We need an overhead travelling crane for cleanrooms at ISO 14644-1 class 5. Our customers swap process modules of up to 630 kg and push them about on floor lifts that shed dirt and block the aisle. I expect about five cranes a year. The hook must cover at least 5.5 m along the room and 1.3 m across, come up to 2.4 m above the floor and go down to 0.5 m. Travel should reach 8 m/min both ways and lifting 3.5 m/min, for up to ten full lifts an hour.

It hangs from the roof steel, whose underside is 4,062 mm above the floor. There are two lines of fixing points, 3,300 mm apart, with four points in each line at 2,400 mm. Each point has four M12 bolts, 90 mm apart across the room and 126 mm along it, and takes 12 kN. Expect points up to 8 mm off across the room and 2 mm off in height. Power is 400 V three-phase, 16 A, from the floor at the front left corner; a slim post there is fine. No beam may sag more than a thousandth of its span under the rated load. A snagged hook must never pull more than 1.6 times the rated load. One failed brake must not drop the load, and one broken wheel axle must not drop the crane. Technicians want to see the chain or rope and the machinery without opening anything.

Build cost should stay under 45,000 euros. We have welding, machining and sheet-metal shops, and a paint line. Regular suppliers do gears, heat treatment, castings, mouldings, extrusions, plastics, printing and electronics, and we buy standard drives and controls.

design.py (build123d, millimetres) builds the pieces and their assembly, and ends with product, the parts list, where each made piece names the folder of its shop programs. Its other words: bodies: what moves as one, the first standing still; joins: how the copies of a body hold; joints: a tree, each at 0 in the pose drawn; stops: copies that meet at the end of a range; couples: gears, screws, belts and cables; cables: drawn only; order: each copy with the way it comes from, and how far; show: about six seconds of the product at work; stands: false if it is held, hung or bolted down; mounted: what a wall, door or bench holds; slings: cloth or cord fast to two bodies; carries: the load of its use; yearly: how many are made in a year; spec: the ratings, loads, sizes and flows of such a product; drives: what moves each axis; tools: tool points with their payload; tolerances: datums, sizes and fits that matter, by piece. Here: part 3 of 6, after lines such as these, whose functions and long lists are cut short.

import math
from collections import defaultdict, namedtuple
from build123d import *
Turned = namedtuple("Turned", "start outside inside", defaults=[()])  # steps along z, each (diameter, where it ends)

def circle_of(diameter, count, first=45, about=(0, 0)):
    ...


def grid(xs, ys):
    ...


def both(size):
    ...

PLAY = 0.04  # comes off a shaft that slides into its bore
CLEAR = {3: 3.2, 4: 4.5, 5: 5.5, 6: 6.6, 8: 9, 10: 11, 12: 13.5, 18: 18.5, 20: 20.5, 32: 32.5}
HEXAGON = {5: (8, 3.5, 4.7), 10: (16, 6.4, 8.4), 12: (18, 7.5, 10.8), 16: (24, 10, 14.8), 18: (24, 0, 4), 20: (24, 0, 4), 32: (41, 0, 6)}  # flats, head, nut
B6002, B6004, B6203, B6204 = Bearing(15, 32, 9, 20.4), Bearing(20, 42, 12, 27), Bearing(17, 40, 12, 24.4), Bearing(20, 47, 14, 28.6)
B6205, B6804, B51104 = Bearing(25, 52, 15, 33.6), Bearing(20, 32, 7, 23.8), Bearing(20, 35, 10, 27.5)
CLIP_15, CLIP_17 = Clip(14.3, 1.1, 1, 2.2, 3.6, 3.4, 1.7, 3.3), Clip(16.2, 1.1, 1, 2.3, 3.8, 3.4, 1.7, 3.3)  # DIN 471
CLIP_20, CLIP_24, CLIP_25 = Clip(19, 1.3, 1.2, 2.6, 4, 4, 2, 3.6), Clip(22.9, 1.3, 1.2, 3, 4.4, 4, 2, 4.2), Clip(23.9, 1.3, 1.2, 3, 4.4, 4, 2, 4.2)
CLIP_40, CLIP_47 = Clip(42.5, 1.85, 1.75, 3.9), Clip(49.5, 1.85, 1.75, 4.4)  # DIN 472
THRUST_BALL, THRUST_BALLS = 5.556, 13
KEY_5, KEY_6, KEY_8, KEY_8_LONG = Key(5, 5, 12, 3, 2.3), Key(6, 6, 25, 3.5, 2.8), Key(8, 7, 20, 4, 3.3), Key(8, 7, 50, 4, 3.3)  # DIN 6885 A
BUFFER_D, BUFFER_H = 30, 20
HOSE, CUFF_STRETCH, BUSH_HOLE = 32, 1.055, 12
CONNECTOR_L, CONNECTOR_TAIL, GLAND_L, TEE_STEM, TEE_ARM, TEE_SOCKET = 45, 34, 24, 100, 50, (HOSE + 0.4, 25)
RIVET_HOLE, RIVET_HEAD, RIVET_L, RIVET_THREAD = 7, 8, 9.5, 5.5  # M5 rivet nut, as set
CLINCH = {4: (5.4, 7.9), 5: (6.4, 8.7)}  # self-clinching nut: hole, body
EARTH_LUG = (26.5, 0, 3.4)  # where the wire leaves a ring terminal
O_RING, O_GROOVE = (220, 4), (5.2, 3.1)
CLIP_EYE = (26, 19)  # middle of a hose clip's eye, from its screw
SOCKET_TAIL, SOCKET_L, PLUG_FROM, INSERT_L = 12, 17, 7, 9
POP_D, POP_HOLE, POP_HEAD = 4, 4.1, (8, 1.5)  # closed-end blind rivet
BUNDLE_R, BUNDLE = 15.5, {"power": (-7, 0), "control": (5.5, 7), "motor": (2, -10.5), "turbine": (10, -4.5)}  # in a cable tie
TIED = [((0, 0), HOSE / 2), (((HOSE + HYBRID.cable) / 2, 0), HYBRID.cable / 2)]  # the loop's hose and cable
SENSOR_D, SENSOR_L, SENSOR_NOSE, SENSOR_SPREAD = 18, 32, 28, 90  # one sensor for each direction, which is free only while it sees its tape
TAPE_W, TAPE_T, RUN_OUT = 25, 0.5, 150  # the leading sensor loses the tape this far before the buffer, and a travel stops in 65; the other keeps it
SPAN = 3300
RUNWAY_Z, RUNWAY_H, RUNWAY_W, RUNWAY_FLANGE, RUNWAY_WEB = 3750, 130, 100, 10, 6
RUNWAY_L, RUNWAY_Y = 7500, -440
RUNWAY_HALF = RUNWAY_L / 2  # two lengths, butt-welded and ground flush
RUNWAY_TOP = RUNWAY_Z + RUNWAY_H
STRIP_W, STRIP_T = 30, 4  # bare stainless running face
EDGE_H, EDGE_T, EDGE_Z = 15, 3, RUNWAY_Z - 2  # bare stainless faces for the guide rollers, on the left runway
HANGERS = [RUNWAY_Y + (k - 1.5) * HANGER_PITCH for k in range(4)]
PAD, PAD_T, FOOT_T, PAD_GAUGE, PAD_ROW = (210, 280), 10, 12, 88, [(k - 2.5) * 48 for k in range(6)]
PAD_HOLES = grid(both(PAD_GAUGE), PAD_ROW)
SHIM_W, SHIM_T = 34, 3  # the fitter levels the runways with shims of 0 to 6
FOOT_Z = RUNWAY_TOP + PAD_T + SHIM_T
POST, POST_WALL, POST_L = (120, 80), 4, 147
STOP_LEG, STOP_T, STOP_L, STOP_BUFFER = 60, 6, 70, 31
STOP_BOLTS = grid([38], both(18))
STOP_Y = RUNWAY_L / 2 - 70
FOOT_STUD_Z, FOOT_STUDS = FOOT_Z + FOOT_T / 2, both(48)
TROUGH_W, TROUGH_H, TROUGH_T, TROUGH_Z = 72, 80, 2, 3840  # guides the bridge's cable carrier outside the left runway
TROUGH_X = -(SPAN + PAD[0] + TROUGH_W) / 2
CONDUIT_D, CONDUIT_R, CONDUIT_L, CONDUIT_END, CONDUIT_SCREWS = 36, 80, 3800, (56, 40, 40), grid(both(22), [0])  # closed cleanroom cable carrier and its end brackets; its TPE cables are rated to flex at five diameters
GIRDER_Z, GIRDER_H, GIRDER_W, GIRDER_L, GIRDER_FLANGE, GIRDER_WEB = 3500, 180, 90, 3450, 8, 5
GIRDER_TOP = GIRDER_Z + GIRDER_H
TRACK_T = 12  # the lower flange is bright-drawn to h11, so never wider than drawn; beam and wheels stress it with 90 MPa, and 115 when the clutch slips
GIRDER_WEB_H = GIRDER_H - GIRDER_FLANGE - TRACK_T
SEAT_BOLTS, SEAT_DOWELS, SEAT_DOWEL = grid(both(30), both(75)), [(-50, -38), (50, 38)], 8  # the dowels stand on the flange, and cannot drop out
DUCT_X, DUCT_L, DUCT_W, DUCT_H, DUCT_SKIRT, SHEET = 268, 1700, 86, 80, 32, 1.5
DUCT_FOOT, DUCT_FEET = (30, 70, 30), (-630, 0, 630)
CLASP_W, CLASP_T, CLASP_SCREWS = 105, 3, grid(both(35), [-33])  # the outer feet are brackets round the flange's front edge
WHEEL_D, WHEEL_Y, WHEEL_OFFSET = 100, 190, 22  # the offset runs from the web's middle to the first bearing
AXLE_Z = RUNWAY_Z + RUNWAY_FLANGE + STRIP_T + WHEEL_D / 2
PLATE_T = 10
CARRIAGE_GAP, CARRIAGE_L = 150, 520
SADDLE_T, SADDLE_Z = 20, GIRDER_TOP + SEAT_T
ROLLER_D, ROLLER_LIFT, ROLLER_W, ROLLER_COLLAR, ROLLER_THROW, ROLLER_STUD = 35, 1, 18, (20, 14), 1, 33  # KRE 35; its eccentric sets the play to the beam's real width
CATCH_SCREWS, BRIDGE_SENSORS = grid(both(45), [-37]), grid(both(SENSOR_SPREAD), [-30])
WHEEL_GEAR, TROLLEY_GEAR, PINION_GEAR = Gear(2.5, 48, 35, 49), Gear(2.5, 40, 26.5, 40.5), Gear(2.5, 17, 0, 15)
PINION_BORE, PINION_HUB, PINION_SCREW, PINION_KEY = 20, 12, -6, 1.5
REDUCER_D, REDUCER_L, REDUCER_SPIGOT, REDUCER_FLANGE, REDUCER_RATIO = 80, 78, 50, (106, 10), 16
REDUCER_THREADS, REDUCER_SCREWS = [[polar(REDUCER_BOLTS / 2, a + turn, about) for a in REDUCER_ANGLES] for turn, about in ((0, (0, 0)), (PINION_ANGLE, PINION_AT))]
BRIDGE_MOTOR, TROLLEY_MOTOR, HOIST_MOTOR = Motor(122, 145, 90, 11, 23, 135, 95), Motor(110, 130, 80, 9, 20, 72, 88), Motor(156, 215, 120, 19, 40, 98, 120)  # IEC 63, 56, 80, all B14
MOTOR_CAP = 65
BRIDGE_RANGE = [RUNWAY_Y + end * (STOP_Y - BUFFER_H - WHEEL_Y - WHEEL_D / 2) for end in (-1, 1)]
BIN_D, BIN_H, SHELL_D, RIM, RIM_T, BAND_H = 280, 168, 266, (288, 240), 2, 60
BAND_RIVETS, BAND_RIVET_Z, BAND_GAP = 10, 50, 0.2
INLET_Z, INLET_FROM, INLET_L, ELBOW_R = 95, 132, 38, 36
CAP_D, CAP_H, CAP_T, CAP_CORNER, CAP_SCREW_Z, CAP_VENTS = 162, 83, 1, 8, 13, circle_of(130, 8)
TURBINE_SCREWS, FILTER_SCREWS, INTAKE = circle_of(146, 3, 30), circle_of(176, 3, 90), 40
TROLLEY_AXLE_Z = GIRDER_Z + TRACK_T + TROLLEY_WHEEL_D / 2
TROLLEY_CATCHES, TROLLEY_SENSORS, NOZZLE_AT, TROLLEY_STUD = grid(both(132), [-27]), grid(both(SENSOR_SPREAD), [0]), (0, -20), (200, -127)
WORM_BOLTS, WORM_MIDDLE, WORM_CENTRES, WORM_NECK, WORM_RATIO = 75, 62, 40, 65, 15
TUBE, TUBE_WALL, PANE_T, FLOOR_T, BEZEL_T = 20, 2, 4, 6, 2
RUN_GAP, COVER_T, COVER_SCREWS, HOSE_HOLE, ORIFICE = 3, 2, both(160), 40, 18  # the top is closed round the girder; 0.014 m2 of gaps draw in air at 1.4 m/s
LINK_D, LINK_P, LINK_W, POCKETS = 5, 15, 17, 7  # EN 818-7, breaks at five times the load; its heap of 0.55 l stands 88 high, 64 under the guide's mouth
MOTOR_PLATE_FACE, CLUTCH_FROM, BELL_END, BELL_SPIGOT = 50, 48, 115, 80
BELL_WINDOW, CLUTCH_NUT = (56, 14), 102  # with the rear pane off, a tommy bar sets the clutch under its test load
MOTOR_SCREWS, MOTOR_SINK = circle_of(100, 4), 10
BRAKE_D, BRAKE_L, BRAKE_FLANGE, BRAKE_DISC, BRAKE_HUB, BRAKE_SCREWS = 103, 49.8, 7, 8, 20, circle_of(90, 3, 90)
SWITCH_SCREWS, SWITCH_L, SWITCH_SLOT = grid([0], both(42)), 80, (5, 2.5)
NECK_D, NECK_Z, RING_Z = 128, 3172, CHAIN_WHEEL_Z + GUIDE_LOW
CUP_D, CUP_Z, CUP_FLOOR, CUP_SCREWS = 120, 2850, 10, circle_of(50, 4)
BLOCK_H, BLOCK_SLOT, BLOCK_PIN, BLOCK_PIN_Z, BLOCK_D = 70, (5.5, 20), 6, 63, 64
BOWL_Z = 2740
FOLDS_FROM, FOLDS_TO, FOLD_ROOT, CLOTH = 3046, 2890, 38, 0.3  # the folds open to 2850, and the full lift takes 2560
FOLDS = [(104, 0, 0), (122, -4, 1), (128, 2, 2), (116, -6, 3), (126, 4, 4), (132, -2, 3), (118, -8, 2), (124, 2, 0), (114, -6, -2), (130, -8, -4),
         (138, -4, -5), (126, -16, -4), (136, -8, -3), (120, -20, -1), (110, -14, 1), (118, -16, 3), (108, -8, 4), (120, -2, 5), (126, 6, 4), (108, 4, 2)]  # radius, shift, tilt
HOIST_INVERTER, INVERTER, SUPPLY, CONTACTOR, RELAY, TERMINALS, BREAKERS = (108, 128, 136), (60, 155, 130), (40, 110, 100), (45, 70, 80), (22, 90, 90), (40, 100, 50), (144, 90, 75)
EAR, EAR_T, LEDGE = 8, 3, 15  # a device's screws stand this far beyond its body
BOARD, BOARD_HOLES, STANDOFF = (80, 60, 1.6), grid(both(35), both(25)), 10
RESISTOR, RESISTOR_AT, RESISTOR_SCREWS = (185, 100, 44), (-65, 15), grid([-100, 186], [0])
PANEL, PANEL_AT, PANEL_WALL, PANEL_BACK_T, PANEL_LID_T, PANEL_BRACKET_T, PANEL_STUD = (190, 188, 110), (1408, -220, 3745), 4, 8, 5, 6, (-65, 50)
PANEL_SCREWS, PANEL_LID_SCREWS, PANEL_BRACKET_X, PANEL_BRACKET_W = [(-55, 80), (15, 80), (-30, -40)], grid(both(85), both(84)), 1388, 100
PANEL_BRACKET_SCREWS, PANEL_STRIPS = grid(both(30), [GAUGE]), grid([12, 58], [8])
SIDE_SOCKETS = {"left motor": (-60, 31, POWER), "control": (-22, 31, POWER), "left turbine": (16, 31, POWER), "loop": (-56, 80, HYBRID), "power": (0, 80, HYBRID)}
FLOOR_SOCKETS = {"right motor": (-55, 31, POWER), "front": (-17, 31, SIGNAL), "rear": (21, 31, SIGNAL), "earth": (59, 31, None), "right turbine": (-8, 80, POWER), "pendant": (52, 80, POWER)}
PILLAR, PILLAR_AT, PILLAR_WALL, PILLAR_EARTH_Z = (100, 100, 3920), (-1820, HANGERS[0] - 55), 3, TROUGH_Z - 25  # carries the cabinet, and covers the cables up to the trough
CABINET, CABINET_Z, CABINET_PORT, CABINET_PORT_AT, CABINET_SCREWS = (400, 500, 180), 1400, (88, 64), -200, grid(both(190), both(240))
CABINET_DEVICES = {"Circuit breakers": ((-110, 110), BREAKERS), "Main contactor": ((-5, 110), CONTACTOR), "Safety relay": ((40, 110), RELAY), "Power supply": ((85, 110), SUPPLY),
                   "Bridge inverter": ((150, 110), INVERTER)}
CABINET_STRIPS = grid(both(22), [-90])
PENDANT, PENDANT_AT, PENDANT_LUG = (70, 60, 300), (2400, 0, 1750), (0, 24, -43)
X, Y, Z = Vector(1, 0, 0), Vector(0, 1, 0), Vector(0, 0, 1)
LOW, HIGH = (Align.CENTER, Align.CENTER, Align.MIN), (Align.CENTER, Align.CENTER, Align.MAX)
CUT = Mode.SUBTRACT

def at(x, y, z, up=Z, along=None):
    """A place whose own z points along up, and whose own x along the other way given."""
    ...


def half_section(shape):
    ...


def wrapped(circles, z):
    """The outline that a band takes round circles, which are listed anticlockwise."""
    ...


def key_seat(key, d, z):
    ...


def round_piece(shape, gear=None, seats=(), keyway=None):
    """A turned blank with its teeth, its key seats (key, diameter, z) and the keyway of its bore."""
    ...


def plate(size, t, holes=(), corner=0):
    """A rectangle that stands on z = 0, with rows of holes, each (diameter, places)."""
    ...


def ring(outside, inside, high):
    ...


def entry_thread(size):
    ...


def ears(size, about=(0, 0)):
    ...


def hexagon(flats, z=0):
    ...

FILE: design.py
def make_set_screw(d, long):
    with BuildPart() as screw:
        Cylinder(d / 2, long, align=HIGH)
        extrude(hexagon(d / 2), -d / 2, mode=CUT)
    return screw.part


def make_nut(d, collar=0, thin=False):
    flats, high = HEXAGON[d][0], d / 2 if thin else HEXAGON[d][2]
    with BuildPart() as nut:
        extrude(hexagon(flats), high)
        Cylinder(0.47 * flats, high + collar, align=LOW)
        Hole(d / 2)
    return nut.part


def make_rivet_nut():
    """As set: its head lies flush, and its neck has folded to a collar behind the tube's wall."""
    body, head, collar, neck = RIVET_HOLE / 2, RIVET_HEAD / 2, 1.35 * RIVET_HOLE / 2, RIVET_THREAD - RIVET_L
    with BuildPart() as nut:
        with BuildSketch(Plane.XZ):
            Polygon((2.8, 0), (2.8, neck), (2.5, neck), (2.5, -RIVET_L), (body, -RIVET_L), (body, -TUBE_WALL - 1.3), (collar, -TUBE_WALL - 1.3), (collar, -TUBE_WALL),
                    (body, -TUBE_WALL), (body, body - head), (head, 0), align=None)
        revolve(axis=Axis.Z)
    return nut.part


def make_blind_rivet():
    """As set; its end is closed, so that the can stays tight."""
    r, rim, crown, back = POP_D / 2, POP_HEAD[0] / 2, POP_HEAD[1], -2 * SHEET - BAND_GAP - 0.04
    with BuildPart() as rivet:
        with BuildSketch(Plane.XZ):
            with BuildLine():
                Polyline((rim, 0), (r, 0), (r, back), (1.4 * r, back - 0.1), (1.4 * r, back - r), (r, back - POP_D), (0, back - POP_D), (0, 0), (1, 0), (1, crown))
                RadiusArc((1, crown), (rim, 0), POP_D)
            make_face()
        revolve(axis=Axis.Z)
    return rivet.part


def make_clinch_nut(d):
    with BuildPart() as nut:
        Cylinder(CLINCH[d][1] / 2, 2, align=LOW)
        Cylinder(CLINCH[d][0] / 2, 0.9, align=HIGH)
        Hole(d / 2)
    return nut.part


def make_eye_bolt():
    with BuildPart() as bolt:
        Cylinder(8 / 2, 13, align=HIGH)
        Cylinder(20 / 2, 6, align=LOW)
        with Locations(at(0, 0, 18.1, Y)):
            Torus(14, 4)
    return bolt.part


def make_earth_lug():
    long, _, rise = EARTH_LUG
    with BuildPart() as lug:
        with BuildSketch():
            SlotCenterPoint((5, 0), (0, 0), 9.5)
            Circle(5.3 / 2, mode=CUT)
        extrude(amount=1)
        with Locations(at(long, 0, rise, X)):
            Cylinder(6.7 / 2, 13.5, align=HIGH)
    return lug.part


def make_o_ring():
    with BuildPart() as seal:
        Torus(sum(O_RING) / 2, O_RING[1] / 2)
    return seal.part


def make_dowel(d, long):
    with BuildPart() as pin:
        Cylinder(d / 2, long, align=LOW)
        chamfer(pin.edges().filter_by(GeomType.CIRCLE), d / 10)
    return pin.part


def make_key(key):
    with BuildPart() as piece:
        with BuildSketch():
            SlotOverall(key.long, key.wide)
        extrude(amount=key.high)
    return piece.part


def make_shaft_circlip(clip):
    inner, across = clip.groove / 2, (clip.gap + clip.ear) / 2
    with BuildPart() as piece:
        with BuildSketch() as flat:
            with Locations((0, 0.2 * clip.wide)):
                Circle(inner + 0.8 * clip.wide)
            with Locations(*grid(both(across), [-0.6 * inner])):
                Rectangle(clip.ear, inner + clip.lug, align=(Align.CENTER, Align.MAX))
            Circle(inner + clip.lug, mode=Mode.INTERSECT)
            Circle(inner, mode=CUT)
            Rectangle(clip.gap, inner + 2 * clip.lug, align=(Align.CENTER, Align.MAX), mode=CUT)
            fillet(flat.vertices(), 0.15 * clip.wide)
            with Locations(*grid(both(across), [-math.sqrt((inner + clip.lug - clip.hole) ** 2 - across**2)])):
                Circle(clip.hole / 2, mode=CUT)  # for the pliers
        extrude(amount=clip.thick)
    return piece.part


def make_bore_circlip(clip):
    with BuildPart() as piece:
        with BuildSketch():
            Circle(clip.groove / 2)
            Circle(clip.groove / 2 - clip.wide, mode=CUT)
            Rectangle(3 * clip.wide, clip.groove, align=(Align.CENTER, Align.MIN), mode=CUT)
        extrude(amount=clip.thick)
    return piece.part


def make_inner_ring(bearing):
    return ring(bearing.split, bearing.bore, bearing.width)


def make_outer_ring(bearing):
    return ring(bearing.outside, bearing.split + 0.1, bearing.width)


def make_thrust_washer(bore, outside):
    with BuildPart() as washer:
        add(ring(outside, bore, (B51104.width - 0.55 * THRUST_BALL) / 2))
        fillet(washer.edges().filter_by(GeomType.CIRCLE).group_by(Axis.Z)[0], 0.3)
        with Locations((0, 0, B51104.width / 2 + 0.02 * THRUST_BALL - 0.02)):
            Torus(B51104.split / 2, 0.52 * THRUST_BALL, mode=CUT)
    return washer.part


def make_thrust_balls():
    with BuildPart() as balls:
        Cylinder(B51104.split / 2 + 0.58 * THRUST_BALL, 0.35 * THRUST_BALL)  # the cage
        Hole(B51104.split / 2 - 0.58 * THRUST_BALL)
        with PolarLocations(B51104.split / 2, THRUST_BALLS):
            Sphere(THRUST_BALL / 2)
    return balls.part


def make_shaft_seal(size):
    shaft, bore, wide = size[0] / 2, size[1] / 2, size[2]
    with BuildPart() as seal:
        with BuildSketch(Plane.XZ):
            Polygon((shaft + 1.5, 0), (bore, 0), (bore, wide), (bore - 1.5, wide), (bore - 1.5, 2), (shaft + 2.5, 2), (shaft + 2.5, wide - 1), (shaft, wide - 1), (shaft, wide - 2), align=None)
        revolve(axis=Axis.Z)
    return seal.part


def make_buffer():
    with BuildPart() as buffer:
        with Locations((0, 0, 2)):
            Cylinder(BUFFER_D / 2, BUFFER_H - 2, align=LOW)
        chamfer(buffer.edges().group_by(Axis.Z)[-1], 2)
    return buffer.part


def make_buffer_stud():
    return round_piece(Turned(-10, [(8, 0), (BUFFER_D, 2)]))


def make_roller_stud():
    top = ROLLER_LIFT + ROLLER_W
    with BuildPart() as stud:
        revolve(half_section(Turned(-ROLLER_STUD, [(16, 0), (27, ROLLER_LIFT - 0.05), (20, top + 0.05), (27, top + 1.5)])), Axis.Z)
        with Locations((0, -ROLLER_THROW)):
            Cylinder((ROLLER_COLLAR[0] - PLAY) / 2, ROLLER_COLLAR[1], align=HIGH)
        extrude(hexagon(8, -ROLLER_STUD), 6, mode=CUT)  # a key turns it from below
    return stud.part


def make_guide_roller():
    return ring(ROLLER_D, 20.1, ROLLER_W)


def fitting(thread, flats, body, long, bore, tail=10):
    """Entry thread below z = 0, a hexagon, and a round body."""
    with BuildPart() as piece:
        Cylinder(body / 2, long, align=LOW)
        chamfer(piece.edges().group_by(Axis.Z)[-1], 2)
        extrude(hexagon(flats), 7)
        Cylinder(thread / 2, tail, align=HIGH)
        Hole(bore / 2)
    return piece.part


def make_hose_connector():
    with BuildPart() as connector:
        add(fitting(32, 42, 40, CONNECTOR_L, 25, CONNECTOR_TAIL))
        with Locations((0, 0, CONNECTOR_L)):
            Hole(HOSE / 2 + 0.2, 30)
    return connector.part


def make_hose_elbow():
    """Its cuff lies along -x, and it turns up to +z."""
    with BuildPart() as elbow:
        with BuildLine(Plane.XZ):
            Line((-20, 0), (0, 0))
            RadiusArc((0, 0), (ELBOW_R, ELBOW_R), -ELBOW_R)
            Line((ELBOW_R, ELBOW_R), (ELBOW_R, ELBOW_R + 20))
        with BuildSketch(Plane.YZ.offset(-20)):
            Circle(HOSE / 2 + 2.5)
            Circle(HOSE / 2, mode=CUT)
        sweep()
        with Locations(at(0, 0, 0, -X)):
            add(ring(HOSE + 2, HOSE / CUFF_STRETCH, 20))  # drawn before it is stretched
    return elbow.part


def make_hose_tee():
    """Its spigot points to +z, and its two sockets to -z and +x."""
    with BuildPart() as tee:
        revolve(half_section(Turned(-TEE_ARM, [(40, 24), (HOSE * CUFF_STRETCH, TEE_STEM)])), Axis.Z)
        with Locations(at(0, 0, 0, X)):
            Cylinder(38 / 2, TEE_ARM, align=LOW)
            Cylinder(26 / 2, TEE_ARM, align=LOW, mode=CUT)
        Hole(28 / 2)
        with Locations(at(TEE_ARM, 0, 0, X), at(0, 0, -TEE_ARM, -Z)):
            Hole(TEE_SOCKET[0] / 2, TEE_SOCKET[1])
    return tee.part


def make_cable_tie():
    with BuildPart() as tie:
        Box(19, 19, 2, align=LOW)
        with BuildSketch(Plane.YZ):
            with Locations((0, BUNDLE_R + 2)):
                Circle(BUNDLE_R + 1)
                Circle(BUNDLE_R - 0.1, mode=CUT)
        extrude(amount=2.3, both=True)
    return tie.part


def make_hose_tie():
    with BuildPart() as tie:
        extrude(wrapped([(centre, r + 1.5) for centre, r in TIED], 0), 2.4, both=True)
        with Locations((-HOSE / 2 - 3, 0)):
            Box(6, 8, 7)  # its lock
        extrude(wrapped(TIED, 0), 4, both=True, mode=CUT)
    return tie.part


def make_cable_bush():
    return round_piece(Turned(-9, [(BUSH_HOLE + 0.6, 0), (18, 3), (11, 14)], [(7, 14)]))


def make_hose_grommet():
    return round_piece(Turned(-6, [(HOSE_HOLE + 0.6, 0), (HOSE_HOLE + 8, 3)], [(HOSE, 3)]))


def make_cable_gland():
    return fitting(20, 24, 23, GLAND_L, 6)


def keyed_insert(size, play):
    with BuildSketch(Plane.XY.offset(SOCKET_L)) as insert:
        Circle(size.nose / 2 - 2 - play)
        with Locations((0, size.nose / 2 - 2)):
            Circle(0.08 * size.nose + play, mode=CUT)
    return insert.sketch


def make_socket(size):
    with BuildPart() as socket:
        revolve(half_section(Turned(-SOCKET_TAIL, [(size.thread, 1), (10, 4), (size.nose, SOCKET_L)])), Axis.Z)
        extrude(hexagon(size.flats), 5)
        extrude(keyed_insert(size, 0), -INSERT_L, mode=CUT)
    return socket.part


def make_plug(size):
    """Coupling nut, hood and cable clamp, as they sit on the socket."""
    end = PLUG_FROM + size.long
    with BuildPart() as plug:
        revolve(half_section(Turned(PLUG_FROM, [(size.grip, SOCKET_L + 6), (size.grip - 2, end - 12), (size.cable + 5, end)], [(size.nose, SOCKET_L), (0, end - 10), (size.cable, end)])), Axis.Z)
        extrude(keyed_insert(size, 0.1), 1 - INSERT_L)
    return plug.part


def make_hose_clip():
    with BuildPart() as clip:
        with BuildSketch(Plane.YZ):
            with Locations((-8, 0)):
                Rectangle(CLIP_EYE[0] + 8, 3, align=Align.MIN)
            with Locations(CLIP_EYE):
                Circle(CLIP_EYE[1] - 0.5)
                Circle(HOSE / 2 + 0.3, mode=CUT)
        extrude(amount=7, both=True)
        Hole(CLEAR[5] / 2)
    return clip.part


def make_band_clamp(d):
    with BuildPart() as band:
        Cylinder(d / 2 + 0.7, 9, align=LOW)
        with Locations((0, -d / 2 - 4, 0)):
            Box(20, 9, 9, align=LOW)  # worm housing
        Hole(d / 2)
        with Locations((0, -d / 2, 0)):
            Box(1, 30, 30, mode=CUT)  # the band's open end
    return band.part


def make_standoff():
    with BuildPart() as post:
        extrude(hexagon(5.5), STANDOFF)
        Cylinder(3 / 2, 5, align=HIGH)
        with Locations((0, 0, STANDOFF)):
            Hole(3 / 2, 7)
    return post.part


# ======== Bought: motors and reducers; a motor's flange lies on z = 0, its shaft points to +z and its terminal box to +y
def make_motor_housing(motor, spigot=0):
    with BuildPart() as housing:
        with BuildSketch(Plane.XY.offset(-12)):
            Circle(0.45 * motor.body)
            with PolarLocations(0.45 * motor.body, 24):
                Rectangle(0.1 * motor.body, 3)
        extrude(amount=12 - motor.long)
        Cylinder(motor.flange / 2, 12, align=HIGH)
        with BuildSketch(Plane((0, motor.reach, -motor.long / 2), x_dir=X, z_dir=-Y)):
            RectangleRounded(motor.box, motor.box, 12)
        extrude(amount=motor.reach - 0.3 * motor.body)
        chamfer(housing.faces().sort_by(Axis.Y)[-1].edges(), 4)
        with Locations((0, 0, -20)):
            Cylinder(0.41 * motor.body, motor.long - 30, align=HIGH, mode=CUT)
        if spigot:
            Cylinder(spigot / 2, 3, align=LOW)
            with Locations(*MOTOR_SCREWS):
                Hole(6 / 2, 12)
        Hole(motor.shaft / 2 + 0.05)
    return housing.part


def make_motor_stator(motor):
    coil, end = 0.72 * motor.body, 12 - motor.long
    return round_piece(Turned(end, [(coil, end + 22), (0.82 * motor.body, -44), (coil, -22)], [(0.46 * motor.body + 0.6, -22)]))


def make_motor_rotor(motor, nose):
    """Shaft and squirrel cage; a travel motor's tail carries its brake disc and reaches into the encoder."""
    end, d = -motor.long, motor.shaft
    tail = [] if motor is HOIST_MOTOR else [(d, end - 7), (60, end - 0.1)]
    steps = [*tail, (d, end + 10.1), (d + 6, end + 34), (0.46 * motor.body, -44), (d + 6, -20.1), *nose]
    with BuildPart() as rotor:
        revolve(half_section(Turned(end - 50 if tail else end + 1, steps)), Axis.Z)
        if not tail:
            extrude(key_seat(KEY_6, d, motor.nose / 2), KEY_6.high)
    return rotor.part


def make_motor_brake():
    with BuildPart() as brake:
        revolve(half_section(Turned(-36, [(84, -12), (80, 0)], [(20, -7.1), (64, 0)])), Axis.Z)
    return brake.part


def make_motor_encoder():
    return round_piece(Turned(-56, [(40, -36)], [(0, -52), (12, -36)]))


def make_motor_cap(motor):
    d = 0.86 * motor.body
    return round_piece(Turned(-MOTOR_CAP, [(d - 34, 9 - MOTOR_CAP), (d, 15 - MOTOR_CAP), (d + 12, 27 - MOTOR_CAP), (d, 0)], [(0, 3 - MOTOR_CAP), (d - 40, 12 - MOTOR_CAP), (d - 5, 0)]))


def make_reducer_case():
    wide, thick = REDUCER_FLANGE
    with BuildPart() as case:
        revolve(half_section(Turned(-REDUCER_L, [(BRIDGE_MOTOR.flange, 10 - REDUCER_L), (REDUCER_D, -thick), (wide, 0), (REDUCER_SPIGOT - PLAY, 4)], [(64, -20), (25.1, 4)])), Axis.Z)
        with Locations(*REDUCER_THREADS):
            Hole(6 / 2, thick)
    return case.part


REDUCER_PINION = CARRIAGE_GAP / 2 + PLATE_T - WHEEL_OFFSET - WHEEL_GEAR.start


def make_reducer_output():
    with BuildPart() as output:
        revolve(half_section(Turned(-32, [(60, -20.1), (25, REDUCER_PINION - PINION_GEAR.end), (PINION_BORE, REDUCER_PINION + PINION_HUB)])), Axis.Z)
        with Locations(*[(x, y, -32) for x, y in circle_of(40, 3)]):
            Cylinder(11.5, 40, align=HIGH)  # planets
        extrude(key_seat(KEY_6, PINION_BORE, REDUCER_PINION - PINION_KEY), KEY_6.high)
    return output.part


def make_worm_case():
    """Flange on z = 0, hollow output along z; the worm lies along x on the +y side."""
    with BuildPart() as case:
        Cylinder(45, 10, align=LOW)
        Cylinder(28, WORM_MIDDLE, align=LOW)
        with BuildSketch(Plane((0, 11, WORM_MIDDLE))):
            RectangleRounded(100, 122, 16)
        extrude(amount=35, both=True)
        with Locations(at(WORM_NECK, WORM_CENTRES, WORM_MIDDLE, X)):
            Cylinder(TROLLEY_MOTOR.flange / 2, 15, align=HIGH)
            Cylinder(11, 108, align=HIGH, mode=CUT)
        with Locations((0, 0, WORM_MIDDLE)):
            Cylinder(33, 24.2, mode=CUT)
        Hole(30.1 / 2)
        with Locations(*circle_of(WORM_BOLTS, 4)):
            Hole(6 / 2, 10)
    return case.part


def make_worm_wheel():
    return round_piece(Turned(WORM_MIDDLE - 35, [(30, WORM_MIDDLE - 12), (61, WORM_MIDDLE + 12), (30, WORM_MIDDLE + 35)], [(PINION_BORE, WORM_MIDDLE + 35)]), keyway=KEY_6)


def make_clutch_hub():
    """On the motor's shaft, with the linings, disc springs and setting nut."""
    with BuildPart() as hub:
        add(round_piece(Turned(75, [(58, 88), (32, 92), (54, 97), (42, BELL_END - 4)], [(HOIST_MOTOR.shaft, BELL_END - 4)]), keyway=KEY_6))
        with Locations(*[at(x, y, CLUTCH_NUT, Vector(x, y).normalized(), Z) for x, y in circle_of(42, 8)]):
            Hole(5 / 2, 5)  # for the tommy bar
    return hub.part


def make_clutch_drum():
    return round_piece(Turned(CLUTCH_FROM, [(34, 68), (66, 90)], [(15, 75), (58, 90)]), keyway=KEY_5)


def make_brake_body():
    gap = BRAKE_FLANGE + BRAKE_DISC
    with BuildPart() as body:
        Cylinder(BRAKE_D / 2, BRAKE_FLANGE, align=LOW)
        revolve(half_section(Turned(gap, [(BRAKE_D - 1, gap + 6), (BRAKE_D - 24, gap + 6.3), (BRAKE_D, BRAKE_L)])), Axis.Z)  # armature, air gap, coil
        with Locations(*BRAKE_SCREWS):
            Cylinder(4.5, BRAKE_L, align=LOW)
            Hole(CLEAR[5] / 2)
        Hole(14)
    return body.part


def make_brake_disc():
    end = BRAKE_FLANGE + BRAKE_HUB
    return round_piece(Turned(BRAKE_FLANGE, [(78, BRAKE_FLANGE + BRAKE_DISC), (26, end)], [(14, end)]), keyway=KEY_5)


def make_limit_switch():
    with BuildPart() as case:
        add(plate((64, 100), 6, [(CLEAR[5], SWITCH_SCREWS)], 8))
        add(plate((64, 68), SWITCH_L, corner=8))
        Hole(20, SWITCH_L - 10)
        Hole(8.1 / 2, SWITCH_L - 3)
    return case.part


def make_limit_switch_cams():
    with BuildPart() as cams:
        revolve(half_section(Turned(-9, [(7.8, 3), (22, 30), (36, 36), (14, 44), (36, 50), (8, SWITCH_L - 3.1)])), Axis.Z)
        with Locations((0, 0, 3)):
            Box(20, SWITCH_SLOT[0] - 0.15, SWITCH_SLOT[1] - 0.3, align=HIGH)  # tongue
    return cams.part


def make_expansion_chamber():
    with BuildPart() as chamber:
        with BuildSketch(Plane.XZ):
            Polygon((2, -12), (5, -12), (5, 0), (10, 0), (10, 10), (20, 10), (27, 38), (29, 38), (29, 42), (27, 42), (20, 70), (0, 70), (0, 68), (18, 68), (25, 40), (18, 12), (2, 12), align=None)
        revolve(axis=Axis.Z)
    return chamber.part


# ======== Bought: chain, bellows, hook
def links(places):
    """Chain links, each lying in its place's xz plane, long along z."""
    with BuildPart() as link:
        with BuildSketch(Plane.XZ, mode=Mode.PRIVATE) as middle:
            SlotOverall(LINK_P + LINK_D, LINK_W - LINK_D, rotation=90)
        with BuildSketch(Plane(((LINK_W - LINK_D) / 2, 0, 0))):
            Circle(LINK_D / 2 - 0.02)
        sweep(path=middle.sketch.wire())
    return Part([place * link.part.solid() for place in places])


def make_chain_fall():
    return links([Location((0, 0, (k + 0.5) * LINK_P - BLOCK_PIN / 2), (0, 0, 90 * k)) for k in range(21)])


def make_slack_chain():
    rest = (LINK_W - LINK_D) / 2 * math.sqrt(0.5) + LINK_D / 2  # the lowest layer of the heap
    return links([at((k - 4) * LINK_P, row * 17 - 60, rest, X) * Rot(0, 0, 45 + 90 * k) for row in range(5) for k in range(9)])


def make_chain_stop():
    """Wider than the guide's way; its pin passes through the third link from the slack end."""
    with BuildPart() as stop:
        add(plate((30, 30), 20, corner=4))
        with PolarLocations(0, 2, angular_range=180):
            Box(LINK_W + 0.5, LINK_D + 0.5, 20, align=LOW, mode=CUT)
        with Locations(at(0, 0, 10, Y)):
            Cylinder(2, 30)
    return stop.part

def make_bellows():
    """Neck, twenty slack folds, and the cuff on the cup; z = 0 at the top of the neck."""
    step, neck, cuff = (FOLDS_FROM - FOLDS_TO) / len(FOLDS), NECK_D / 2, CUP_D / 2
    rows = [(neck, CLOTH, 0, 0, NECK_Z), (neck, CLOTH, 0, 0, FOLDS_FROM + 2)]  # inner radius, wall measured across, shift, tilt, height
    for k, (radius, shift, tilt) in enumerate(FOLDS):
        after = FOLDS[k + 1][2] if k + 1 < len(FOLDS) else 0
        rows += [(radius - 12, 12, shift, tilt, FOLDS_FROM - (k + 0.5) * step), (FOLD_ROOT, 12, 0, (tilt + after) / 2, FOLDS_FROM - (k + 1) * step)]
    rows += [(cuff, CLOTH, 0, 0, FOLDS_TO - 6), (cuff, CLOTH, 0, 0, CUP_Z + 8)]
    hoops = [Location((shift, 0, z - NECK_Z), (0, tilt, 0)) * Edge.make_circle(r + wall * out) for out in (1, 0) for r, wall, shift, tilt, z in rows[:: 2 * out - 1]]
    with BuildPart() as bellows:
        add(Solid(Shell([Face.make_surface_from_curves(a, b) for a, b in zip(hoops, hoops[1:] + hoops[:1])])).fix())
    return bellows.part


HOOK_NUT_Z = CUP_Z + CUP_FLOOR + B51104.width - BOWL_Z
LATCH_PIVOT, LATCH_TIP = (-15, 64), (-33, 27)


def make_hook():
    """z = 0 in the middle of the bowl."""
    rows = [(0, 82, 0, 11, 11), (3, 62, 20, 12.5, 11.5), (20, 38, 38, 14, 12), (37, 4, 5, 17, 13), (27, -26, -45, 17, 13), (0, -37, -90, 16, 13),
            (-25, -24, -135, 13, 11), (-33, 0, -175, 11, 9), (-37, 20, -160, 8, 7), (-44, 34, -150, 4.5, 4.5)]  # x, z, lean, half depth, half width
    with BuildPart() as hook:
        for x, z, lean, deep, wide in rows:
            with BuildSketch(Plane(Location((x, 0, z), (0, -lean, 0)))):
                Ellipse(deep + 0.1, wide)
        loft()
        revolve(half_section(Turned(76, [(26, 88), (B51104.bore, HOOK_NUT_Z + 20)])), Axis.Z)
        with Locations(at(LATCH_PIVOT[0], 0, LATCH_PIVOT[1], Y)):
            Cylinder(5, 8)
            Box(12, 10, 8, align=(Align.MIN, Align.CENTER, Align.CENTER))
            Hole(2.05, 5)
    return hook.part


def make_hook_latch():
    with BuildPart() as latch:
        with BuildSketch(Plane.XZ):
            SlotCenterPoint([(a + b) / 2 for a, b in zip(LATCH_PIVOT, LATCH_TIP)], LATCH_PIVOT, 7)
        extrude(amount=5.6, both=True)
        with Locations(at(LATCH_PIVOT[0], 0, LATCH_PIVOT[1], Y)):
            Cylinder(12, 8.2, mode=CUT)
            Cylinder(2, 11.2)
        add(make_hook(), mode=CUT)
    return latch.part


def make_hook_nut():
    return ring(32, B51104.bore, 18)


# ======== Bought: extractor parts
def make_clamp_ring():
    r, high = RIM[0] / 2, 3 * RIM_T
    with BuildPart() as clamp:
        with BuildSketch(Plane.XZ):
            Polygon((r - 3, 0), (r - 3, -0.8), (r + 1, -0.8), (r + 1, high + 0.8), (r - 3, high + 0.8), (r - 3, high), (r + 0.2, high), (r + 0.2, 0), align=None)
        revolve(axis=Axis.Z)
        with Locations((r, 0, 0)):
            Box(20, 6, 30, mode=CUT)  # the lever draws this gap shut
    return clamp.part


def make_clamp_lever():
    with BuildPart() as lever:
        with BuildSketch(Plane.XZ):
            with Locations((RIM[0] / 2 + 21, 48)):
                RectangleRounded(40, 160, 10)
                RectangleRounded(14, 110, 6, mode=CUT)
        extrude(amount=18, both=True)
    return lever.part


def make_turbine():
    with BuildPart() as turbine:
        revolve(half_section(Turned(0, [(160, 4), (130, 42), (76, 112)], [(INTAKE, 4), (124, 38), (44, 100), (8, 112)])), Axis.Z)
        with Locations(*TURBINE_SCREWS):
            Hole(CLEAR[5] / 2)
        with Locations(*[(x, y, 40) for x, y in circle_of(102, 6)]):
            Hole(8, 4)  # exhaust
    return turbine.part


def make_turbine_rotor():
    return round_piece(Turned(8, [(116, 22), (8, 48), (42, 92), (8, 110)]))


def make_dust_filter():
    with BuildPart() as cartridge:
        revolve(half_section(Turned(0, [(192, 4), (156, 190)], [(153, 1.5), (100, 184), (0, 190)])), Axis.Z)
        with Locations(*FILTER_SCREWS):
            Hole(CLEAR[5] / 2)
    return cartridge.part


def make_exhaust_filter():
    return ring(118, 88, CAP_H - CAP_T)


# ======== Bought: electrics
def make_carrier_end():
    with BuildPart() as bracket:
        add(plate(CONDUIT_END[:2], CONDUIT_END[2], corner=3))
        with Locations(at(0, 0, CONDUIT_END[2] / 2, Y)):
            Hole(CONDUIT_D / 2)
        with Locations(*CONDUIT_SCREWS):
            Hole(5 / 2, 10)
    return bracket.part


def make_sensor():
    """Threaded barrel with its outer nut; the lens looks along -z."""
    with BuildPart() as sensor:
        revolve(half_section(Turned(-SENSOR_NOSE, [(SENSOR_D, SENSOR_L - 6), (9, SENSOR_L)])), Axis.Z)
        extrude(hexagon(HEXAGON[SENSOR_D][0]), HEXAGON[SENSOR_D][2])
    return sensor.part


def make_reflector(travel):
    return plate((travel[1] - travel[0] - 2 * (RUN_OUT - SENSOR_SPREAD), TAPE_W), TAPE_T)


def make_device(size):
    """A panel-mounted device with two ears and a terminal ledge at each end."""
    wide, high, deep = size
    with BuildPart() as device:
        add(plate((min(wide, 30), high + 4 * EAR - 4), EAR_T, [(CLEAR[4], ears(size))], 2))
        Box(wide, high, 0.7 * deep, align=LOW)
        Box(wide, high - 2 * LEDGE, deep, align=LOW)
    return device.part


def make_braking_resistor():
    long, high, deep = RESISTOR
    with BuildPart() as resistor:
        add(plate((long, high - 8), deep - 6, corner=24))
        with BuildSketch():
            with GridLocations(0, 10, 1, 10):
                Rectangle(long, 6)
            RectangleRounded(long, high, 28, mode=Mode.INTERSECT)
        extrude(amount=deep)
        with Locations(RESISTOR_SCREWS[0]):
            Box(20, 20, EAR_T, align=LOW)
            Hole(CLEAR[5] / 2)
    return resistor.part


def make_resistor_terminals():
    with BuildPart() as box:
        with Locations((RESISTOR[0] / 2 + 42, 14)):
            add(plate((84, 108), RESISTOR[2], corner=5))
        with Locations(RESISTOR_SCREWS[1]):
            Box(40, 30, EAR_T, align=LOW)
            Hole(CLEAR[5] / 2)
            with Locations((22, -8)):
                add(plate((30, 56), 30, corner=3))  # thermal switch
    return box.part


PANEL_EARS = [ear for place in PANEL_STRIPS for ear in ears(TERMINALS, place)]
CABINET_EARS = [ear for place, size in [*CABINET_DEVICES.values(), *[(place, TERMINALS) for place in CABINET_STRIPS]] for ear in ears(size, place)]
PANEL_ENTRIES = {**{name: (at(-PANEL[0] / 2, y, z, -X), size) for name, (y, z, size) in SIDE_SOCKETS.items()},
                 **{name: (at(x, -PANEL[1] / 2, z, -Y), size) for name, (x, z, size) in FLOOR_SOCKETS.items()}}


def wall_box(size, wall, lid_screws, device_screws):
    wide, high, rim = size[0], size[1], size[2] - PANEL_LID_T
    with BuildPart() as box:
        add(plate((wide, high), rim, corner=8))
        with BuildSketch(Plane.XY.offset(PANEL_BACK_T)):
            Rectangle(wide - 2 * wall, high - 2 * wall)
            with Locations(*lid_screws):
                Rectangle(18, 18, mode=CUT)
        extrude(amount=rim, mode=CUT)
        with Locations(*[(x, y, rim) for x, y in lid_screws]):
            Hole(5 / 2, 10)
        with Locations(*[(x, y, PANEL_BACK_T) for x, y in device_screws]):
            Hole(4 / 2, PANEL_BACK_T - 1)
    return box.part


def wall_box_lid(size, screws):
    with BuildPart() as lid:
        add(plate(size[:2], PANEL_LID_T, [(CLEAR[5], screws)], 8))
        chamfer(lid.faces().sort_by(Axis.Z)[-1].outer_wire().edges(), 2)
    return lid.part


def make_bridge_panel():
    with BuildPart() as box:
        add(wall_box(PANEL, PANEL_WALL, PANEL_LID_SCREWS, PANEL_EARS))
        with Locations(*PANEL_SCREWS):
            Hole(CLEAR[5] / 2)
        with Locations((*PANEL_STUD, PANEL_BACK_T)):
            Hole(5 / 2, PANEL_BACK_T - 1)
        for place, size in PANEL_ENTRIES.values():
            with Locations(place):
                Hole(entry_thread(size) / 2, PANEL_WALL)
    return box.part


def make_bridge_panel_lid():
    return wall_box_lid(PANEL, PANEL_LID_SCREWS)


def make_supply_cabinet():
    with BuildPart() as box:
        add(wall_box(CABINET, 2, CABINET_SCREWS, CABINET_EARS))
        with Locations((0, CABINET_PORT_AT)):
            Box(*CABINET_PORT, PANEL_BACK_T, align=LOW, mode=CUT)
    return box.part


def make_cabinet_door():
    return wall_box_lid(CABINET, CABINET_SCREWS)


def make_supply_pillar():
    wide, deep, high = PILLAR
    with BuildPart() as pillar:
        add(plate((180, 180), 8, [(CLEAR[10], grid(both(72), both(72)))], 10))
        add(plate((wide, deep), high, corner=PILLAR_WALL))
        Box(wide - 2 * PILLAR_WALL, deep - 2 * PILLAR_WALL, high - PILLAR_WALL, align=LOW, mode=CUT)
        for place, window in ((at(wide / 2, 0, CABINET_Z + CABINET_PORT_AT, X), CABINET_PORT), (at(wide / 2, 7, PILLAR_EARTH_Z, X), (20, 20)),
                              (at(TROUGH_X - PILLAR_AT[0] - 3, deep / 2, TROUGH_Z + 15, Y), (40, 50))):
            with Locations(place):
                Box(*window, 2 * PILLAR_WALL, mode=CUT)
    return pillar.part


def make_isolator_handle():
    with BuildPart() as handle:
        Cylinder(30, 12, align=LOW)
        add(plate((14, 66), 34, corner=5))
    return handle.part


def make_pendant():
    wide, deep, long = PENDANT
    with BuildPart() as pendant:
        with BuildSketch(Plane.XY.offset(-50)):
            RectangleRounded(wide, deep, 12)
        extrude(amount=-long)
        Cone(18, 9, 50, align=HIGH)
        Hole(5.2, 120)
        with Locations(at(*PENDANT_LUG, Y)):
            Torus(7, 2.5)  # for the strain wire
        with Locations(*[at(x, -deep / 2, z, -Y) for x, z in grid(both(14), (-190, -245, -300))]):
            Cylinder(11, 12)  # two buttons for each axis
    return pendant.part


def make_stop_button():
    with BuildPart() as button:
        revolve(half_section(Turned(0, [(24, 14), (40, 28)])), Axis.Z)
    return button.part


# ======== Assembly: each copy's place, body and way in
# Threads that carry a load or hang overhead get threadlocker, except beside polycarbonate, where the screws have a nylon patch; neither is listed as a join
# "press" also stands for dowels (m6 in H7, a light drive), for shaft seals (sold oversize) and for rubber that is stretched on
PLACES, BODIES = defaultdict(list), defaultdict(list, runway=[])
ORDER, JOINS, JOINTS, COUPLES, DRIVES, STOPS, MOUNTED = [], [], [], [], [], [], []


def copy(piece, body, place):
    PLACES[piece].append(place)
    BODIES[body].append(f"{piece}-{len(PLACES[piece])}")
    return BODIES[body][-1]


def own(place):
    return Plane(place).z_dir


def bring(steps, names, way=None, travel=60):
    steps.append({"put": names, "from": way, "travel": travel} if steps else {"put": names})
    return names


def put(steps, piece, body, place, way=None, travel=60):
    """One copy goes in, from its own +z unless a way is given."""
    return bring(steps, [copy(piece, body, place)], way or own(place), travel)[0]


def screw(steps, piece, body, face, holes=((0, 0),), travel=40):
    """A row of fasteners goes in at the holes of a face."""
    return bring(steps, [copy(piece, body, face * Pos(*hole)) for hole in holes], own(face), travel)


def screw_from_side(steps, piece, body, face, holes, travel):
    """Screws on a bolt circle that lie under an overhang are brought in from the side."""
    for hole in holes:
        place = face * Pos(*hole)
        steps.append({"put": [copy(piece, body, place)], "path": [own(face) * travel, (place.position - face.position).normalized() * 150]})


def put_group(steps, name, built, way, travel=100, **how):
    steps += [{"group": name, "steps": built}, {"put": ["@" + name], **({"from": way, "travel": travel} if way else {}), **how}]


def weld(piece, *others):
    JOINS.extend([piece, other, "weld"] for other in others)  # TIG, with 309L between stainless and mild steel; the beams' long seams are laser-welded
    return piece


def hinge(body, on, place, **more):
    JOINTS.append({"name": body, "type": "hinge", "on": on, "moves": body, "at": place.position, "axis": own(place), **more})


def bearing(steps, size, inner_body, outer_body, place, way, shaft=None, wheel=None, travel=60):
    """Sealed, with C3 clearance. Only the ring that turns is tight; an inner ring goes on warm, so that no force passes the balls."""
    inner, outer = bring(steps, [copy(f"Bearing {size} inner ring", inner_body, place), copy(f"Bearing {size} outer ring", outer_body, place)], way, travel)
    JOINS.append([inner, shaft, "press"] if shaft else [outer, wheel, "press"])


def circlip(steps, size, body, place, shaft, way=None):
    JOINS.append([put(steps, f"Shaft circlip {size}", body, place, way), shaft, "snap"])


def buffer(body, place):
    return bring(ORDER, [copy("Buffer", body, place), copy("Buffer stud", body, place)], own(place), 30)[0]


def wheel_set(steps, body, on, wheel_piece, place, turn, cheek, plate_face):
    """Wheel, two bearings, axle and circlips are built aside, then pressed and bolted into their plate."""
    axle_piece, size, kind = ("Bridge axle", 6204, B6204) if on == "bridge" else ("Trolley axle", 6203, B6203)
    inner_clip, outer_clip = (CLIP_20, CLIP_47) if on == "bridge" else (CLIP_17, CLIP_40)
    built, web = [], -own(place)
    wheel = put(built, wheel_piece, body, place * Rot(0, 0, turn))
    axle = put(built, axle_piece, on, place)
    for k in (1, 0):
        bearing(built, size, on, body, place * Pos(0, 0, k * kind.width), web, wheel=wheel)
    put(built, f"Bore circlip {kind.outside}", body, place * Pos(0, 0, -outer_clip.thick), web, 20)
    circlip(built, kind.bore, on, place * Pos(0, 0, -inner_clip.thick), axle, web)
    put_group(steps, body + " set", built, web, 50)
    JOINS.append([axle, cheek, "press"])
    put(steps, "Locknut M16", on, place * Pos(0, 0, plate_face))
    hinge(body, on, place)
    return wheel


def pinion(steps, body, place, way):
    name = put(steps, "Travel pinion", body, place, way, 140)
    put(steps, "Set screw M5x6", body, place * at(-PINION_BORE / 2 - 6, 0, PINION_SCREW, -X), travel=10)
    return name


def brake_motor(kind, on, rotor_body, place, motor):
    back = place * Pos(0, 0, -motor.long)
    hinge(rotor_body, on, place)
    return [copy(f"{kind} motor rotor", rotor_body, place), *[copy(f"{kind} motor {part}", on, place) for part in ("stator", "housing")],
            *[copy(f"{kind} motor {part}", on, back) for part in ("brake", "encoder", "cap")]]


def gland(steps, body, face, wall, piece, nut, tail):
    name = put(steps, piece, body, face, travel=tail + 8)
    put(steps, nut, body, face * at(0, 0, -wall, -Z), travel=tail)
    return name


def entry(steps, body, face, size, wall=None):
    """A socket of a size, or else a gland; a plain wall needs a locknut."""
    put(steps, f"Socket M{size.nose}" if size else "Cable gland", body, face, travel=20)
    if wall:
        put(steps, f"Locknut M{entry_thread(size)}", body, face * at(0, 0, -wall, -Z), travel=SOCKET_TAIL)


def plug(body, face, size):
    """Gives where the cable leaves the plug, or the gland."""
    if size:
        put(ORDER, f"Plug M{size.nose}", body, face, travel=15)
    return face * Pos(0, 0, PLUG_FROM + size.long if size else GLAND_L)


def device(steps, piece, body, face, place, size):
    put(steps, piece, body, face * Pos(*place), travel=180)
    screw(steps, "Button screw M4x8", body, face * Pos(0, 0, EAR_T), ears(size, place), 10)


def push_elbow(steps, body, spigot, end, toward):
    """An elbow is stretched over a spigot's end; gives its name and its other mouth."""
    place = at(*end.position, toward, own(end))
    JOINS.append([put(steps, "Hose elbow", body, place, own(end), 30), spigot, "press"])
    return JOINS[-1][0], place * Pos(ELBOW_R, 0, ELBOW_R)


def push_tee(steps, body, elbow, mouth, branch):
    place = at(*(mouth * Pos(0, 0, TEE_STEM)).position, -own(mouth), branch)
    JOINS.append([put(steps, "Hose tee", body, place, own(mouth), 21), elbow, "press"])
    return place


def bulkhead(steps, body, face, wall, toward=None):
    """A hose connector through a wall, with an elbow on its tail."""
    connector = gland(steps, body, face, wall, "Hose connector", "Locknut M32", CONNECTOR_TAIL)
    return toward and push_elbow(steps, body, connector, face * at(0, 0, -CONNECTOR_TAIL, -Z), toward)


def catches(steps, body, places):
    """Screws that reach over the flange, and hold the carriage if an axle breaks."""
    for place in places:
        put(steps, "Anti-drop screw M16x60", body, place, travel=70)
        put(steps, "Thin nut M16", body, place * at(0, 0, -PLATE_T, -Z))


def earth(steps, body, place, long=10):
    """An earth stud of its own, on bare metal; gives where its wire leaves."""
    put(steps, "Earth lug", body, place, travel=10)
    put(steps, f"Button screw M5x{long}", body, place * Pos(0, 0, 1), travel=14)
    return place * at(*EARTH_LUG, X)


def sensors(steps, body, places):
    for place in places:
        gland(steps, body, place, PLATE_T, "Limit sensor", "Locknut M18", SENSOR_NOSE)
    return places


def carrier_end(steps, body, place, wall):
    """An end bracket of the cable carrier, screwed on from below; gives the middle of its bore."""
    put(steps, "Carrier end", body, place)
    screw(steps, "Button screw M5x10", body, place * at(0, 0, -wall, -Z), CONDUIT_SCREWS)
    return (place * Pos(0, 0, CONDUIT_END[2] / 2)).position


def clinch(steps, d, sheet, places):
    JOINS.extend([nut, sheet, "press"] for nut in bring(steps, [copy(f"Clinch nut M{d}", "trolley", place) for place in places], own(places[0]), 10))


SIDES = {-1: "left", 1: "right"}

# ---- Hangers and runways
RUNNING_STRIPS, RUNWAY_BUFFERS = {}, {}
for side, hand in SIDES.items():
    x = side * SPAN / 2
    for k, y in enumerate(HANGERS):
        built, z = [], FOOT_Z + FOOT_T
        foot = put(built, "Hanger foot", "runway", at(x, y, FOOT_Z))
        post = weld(put(built, "Hanger post", "runway", at(x, y, z)), foot)
        MOUNTED.append(weld(put(built, "Hanger head", "runway", at(x, y, z + POST_L)), post))
        put_group(ORDER, f"{hand} hanger {k + 1}", built, -Z)
    built, lengths = [], []
    for end in (-1, 1):
        middle, half = RUNWAY_Y + end * RUNWAY_HALF / 2, []
        lower = put(half, "Runway flange", "runway", at(x, middle, RUNWAY_Z, Z, Y))
        web = weld(put(half, "Runway web", "runway", at(x - end * RUNWAY_WEB / 2, middle, RUNWAY_Z + RUNWAY_H / 2, X * end, Y * end), Z), lower)
        RUNNING_STRIPS[side] = [weld(put(half, "Running strip", "runway", at(x + side * u, middle, RUNWAY_Z + RUNWAY_FLANGE, Z, Y)), lower) for u in both((RUNWAY_W - STRIP_W) / 2)]
        upper = weld(put(half, "Runway flange", "runway", at(x, middle, RUNWAY_TOP - RUNWAY_FLANGE, Z, Y)), web)
        for y in HANGERS[end + 1 : end + 3]:
            weld(put(half, "Runway pad", "runway", at(x, y, RUNWAY_TOP)), upper)
        edges = [weld(put(half, "Guide strip", "runway", at(x + u * (RUNWAY_W + EDGE_T) / 2, middle, EDGE_Z, Z, Y), X * u), lower) for u in (-1, 1) if hand == "left"]
        put_group(built, f"{hand} runway's length {len(lengths) + 1}", half, Y if lengths else None)
        lengths.append([lower, web, upper, *RUNNING_STRIPS[side], *edges])
    for pair in zip(*lengths):
        weld(*pair)  # each length is straightened first; the strips' joints are ground flush
    for y in HANGERS:
        screw(built, "Hanger shim", "runway", at(x, y, FOOT_Z - SHIM_T), grid(both(PAD_GAUGE), [0]))
    put_group(ORDER, f"{hand} runway", built, -Z)
    for y in HANGERS:
        screw(ORDER, "Bolt M10x25", "runway", at(x, y, RUNWAY_TOP, -Z), PAD_HOLES)
    for end in (-1, 1):
        y = RUNWAY_Y + end * STOP_Y
        for face in (side, -side):
            heel = at(x + face * RUNWAY_WEB / 2, y, AXLE_Z, Z * face * end, X * face)
            put(ORDER, "Runway stop", "runway", heel, X * face)
            RUNWAY_BUFFERS[side, end] = buffer("runway", heel * at(STOP_BUFFER, 0, 0, -Y))
        for piece, face in (("Bolt M10x30", side), ("Nut M10", -side)):
            screw(ORDER, piece, "runway", at(x + face * (RUNWAY_WEB / 2 + STOP_T), y, AXLE_Z, X * face, Y * end), STOP_BOLTS)
tape = put(ORDER, "Runway reflector", "runway", at((SPAN + RUNWAY_WEB) / 2, RUNWAY_Y, AXLE_Z + BRIDGE_SENSORS[0][1], X))
JOINS += [[tape, length[1], "glue"] for length in lengths]
RUNWAY_EARTHS = [earth(ORDER, "runway", at((side * SPAN + out.X * PAD[0]) / 2, HANGERS[0] + y, FOOT_STUD_Z, out, way))
                 for side, out, y, way in ((-1, -X, FOOT_STUDS[0], -Z), (-1, X, FOOT_STUDS[1], Y), (1, -X, FOOT_STUDS[1], Y))]

# ---- Supply pillar with its cabinet
CABINET_BACK = at(PILLAR_AT[0] + PILLAR[0] / 2, PILLAR_AT[1], CABINET_Z, X)
MOUNTED += bring(ORDER, [copy("Supply pillar", "runway", at(*PILLAR_AT, 0)), copy("Supply cabinet", "runway", CABINET_BACK)], -Y)[:1]
for piece, (place, size) in [*CABINET_DEVICES.items(), *[("Terminal strip", (place, TERMINALS)) for place in CABINET_STRIPS]]:
    device(ORDER, piece, "runway", CABINET_BACK * Pos(0, 0, PANEL_BACK_T), place, size)
bring(ORDER, [copy("Cabinet door", "runway", CABINET_BACK * Pos(0, 0, CABINET[2] - PANEL_LID_T)), copy("Isolator handle", "runway", CABINET_BACK * Pos(*CABINET_DEVICES["Circuit breakers"][0], CABINET[2]))], X)
screw(ORDER, "Button screw M5x12", "runway", CABINET_BACK * Pos(0, 0, CABINET[2]), CABINET_SCREWS)

# ---- Girder, raised with its saddles
JOINTS.append({"name": "bridge", "type": "slide", "on": "runway", "moves": "bridge", "at": [-SPAN / 2, 0, RUNWAY_Z], "axis": Y, "range": BRIDGE_RANGE})
built = []
GIRDER_TRACK = put(built, "Girder lower flange", "bridge", at(0, 0, GIRDER_Z))
web = weld(put(built, "Girder web", "bridge", at(0, GIRDER_WEB / 2, GIRDER_Z + TRACK_T + GIRDER_WEB_H / 2, -Y), Z), GIRDER_TRACK)
upper = weld(put(built, "Girder upper flange", "bridge", at(0, 0, GIRDER_TOP - GIRDER_FLANGE)), web)
for x in both(SPAN / 2):
    weld(put(built, "Girder seat", "bridge", at(x, 0, GIRDER_TOP)), upper)
JOINS.append([put(built, "Limit reflector", "bridge", at(0, GIRDER_WEB / 2, TROLLEY_AXLE_Z + TROLLEY_SENSORS[0][1], Y)), web, "glue"])
for k, x in enumerate(both(SPAN / 2)):
    JOINS += [[dowel, f"Girder seat-{k + 1}", "press"] for dowel in screw(built, "Dowel 8x24", "bridge", at(x, 0, GIRDER_TOP), SEAT_DOWELS)]
    put(built, "Carriage saddle", "bridge", at(x, 0, SADDLE_Z))  # onto the seat that it was reamed with
    screw(built, "Bolt M12x25", "bridge", at(x, 0, GIRDER_TOP, -Z), SEAT_BOLTS)
for x in DUCT_FEET[::2]:
    put(built, "Duct bracket", "bridge", at(DUCT_X + x, 0, GIRDER_TOP - GIRDER_FLANGE - CLASP_T), -Y, 100)
    screw(built, "Cap screw M6x12", "bridge", at(DUCT_X + x, 0, GIRDER_TOP), CLASP_SCREWS, 50)
put_group(ORDER, "girder", built, -Z, 200)

# ---- End carriages, closed round the runways
BRIDGE_MOTORS, CARRIAGE_PORTS = {}, {}
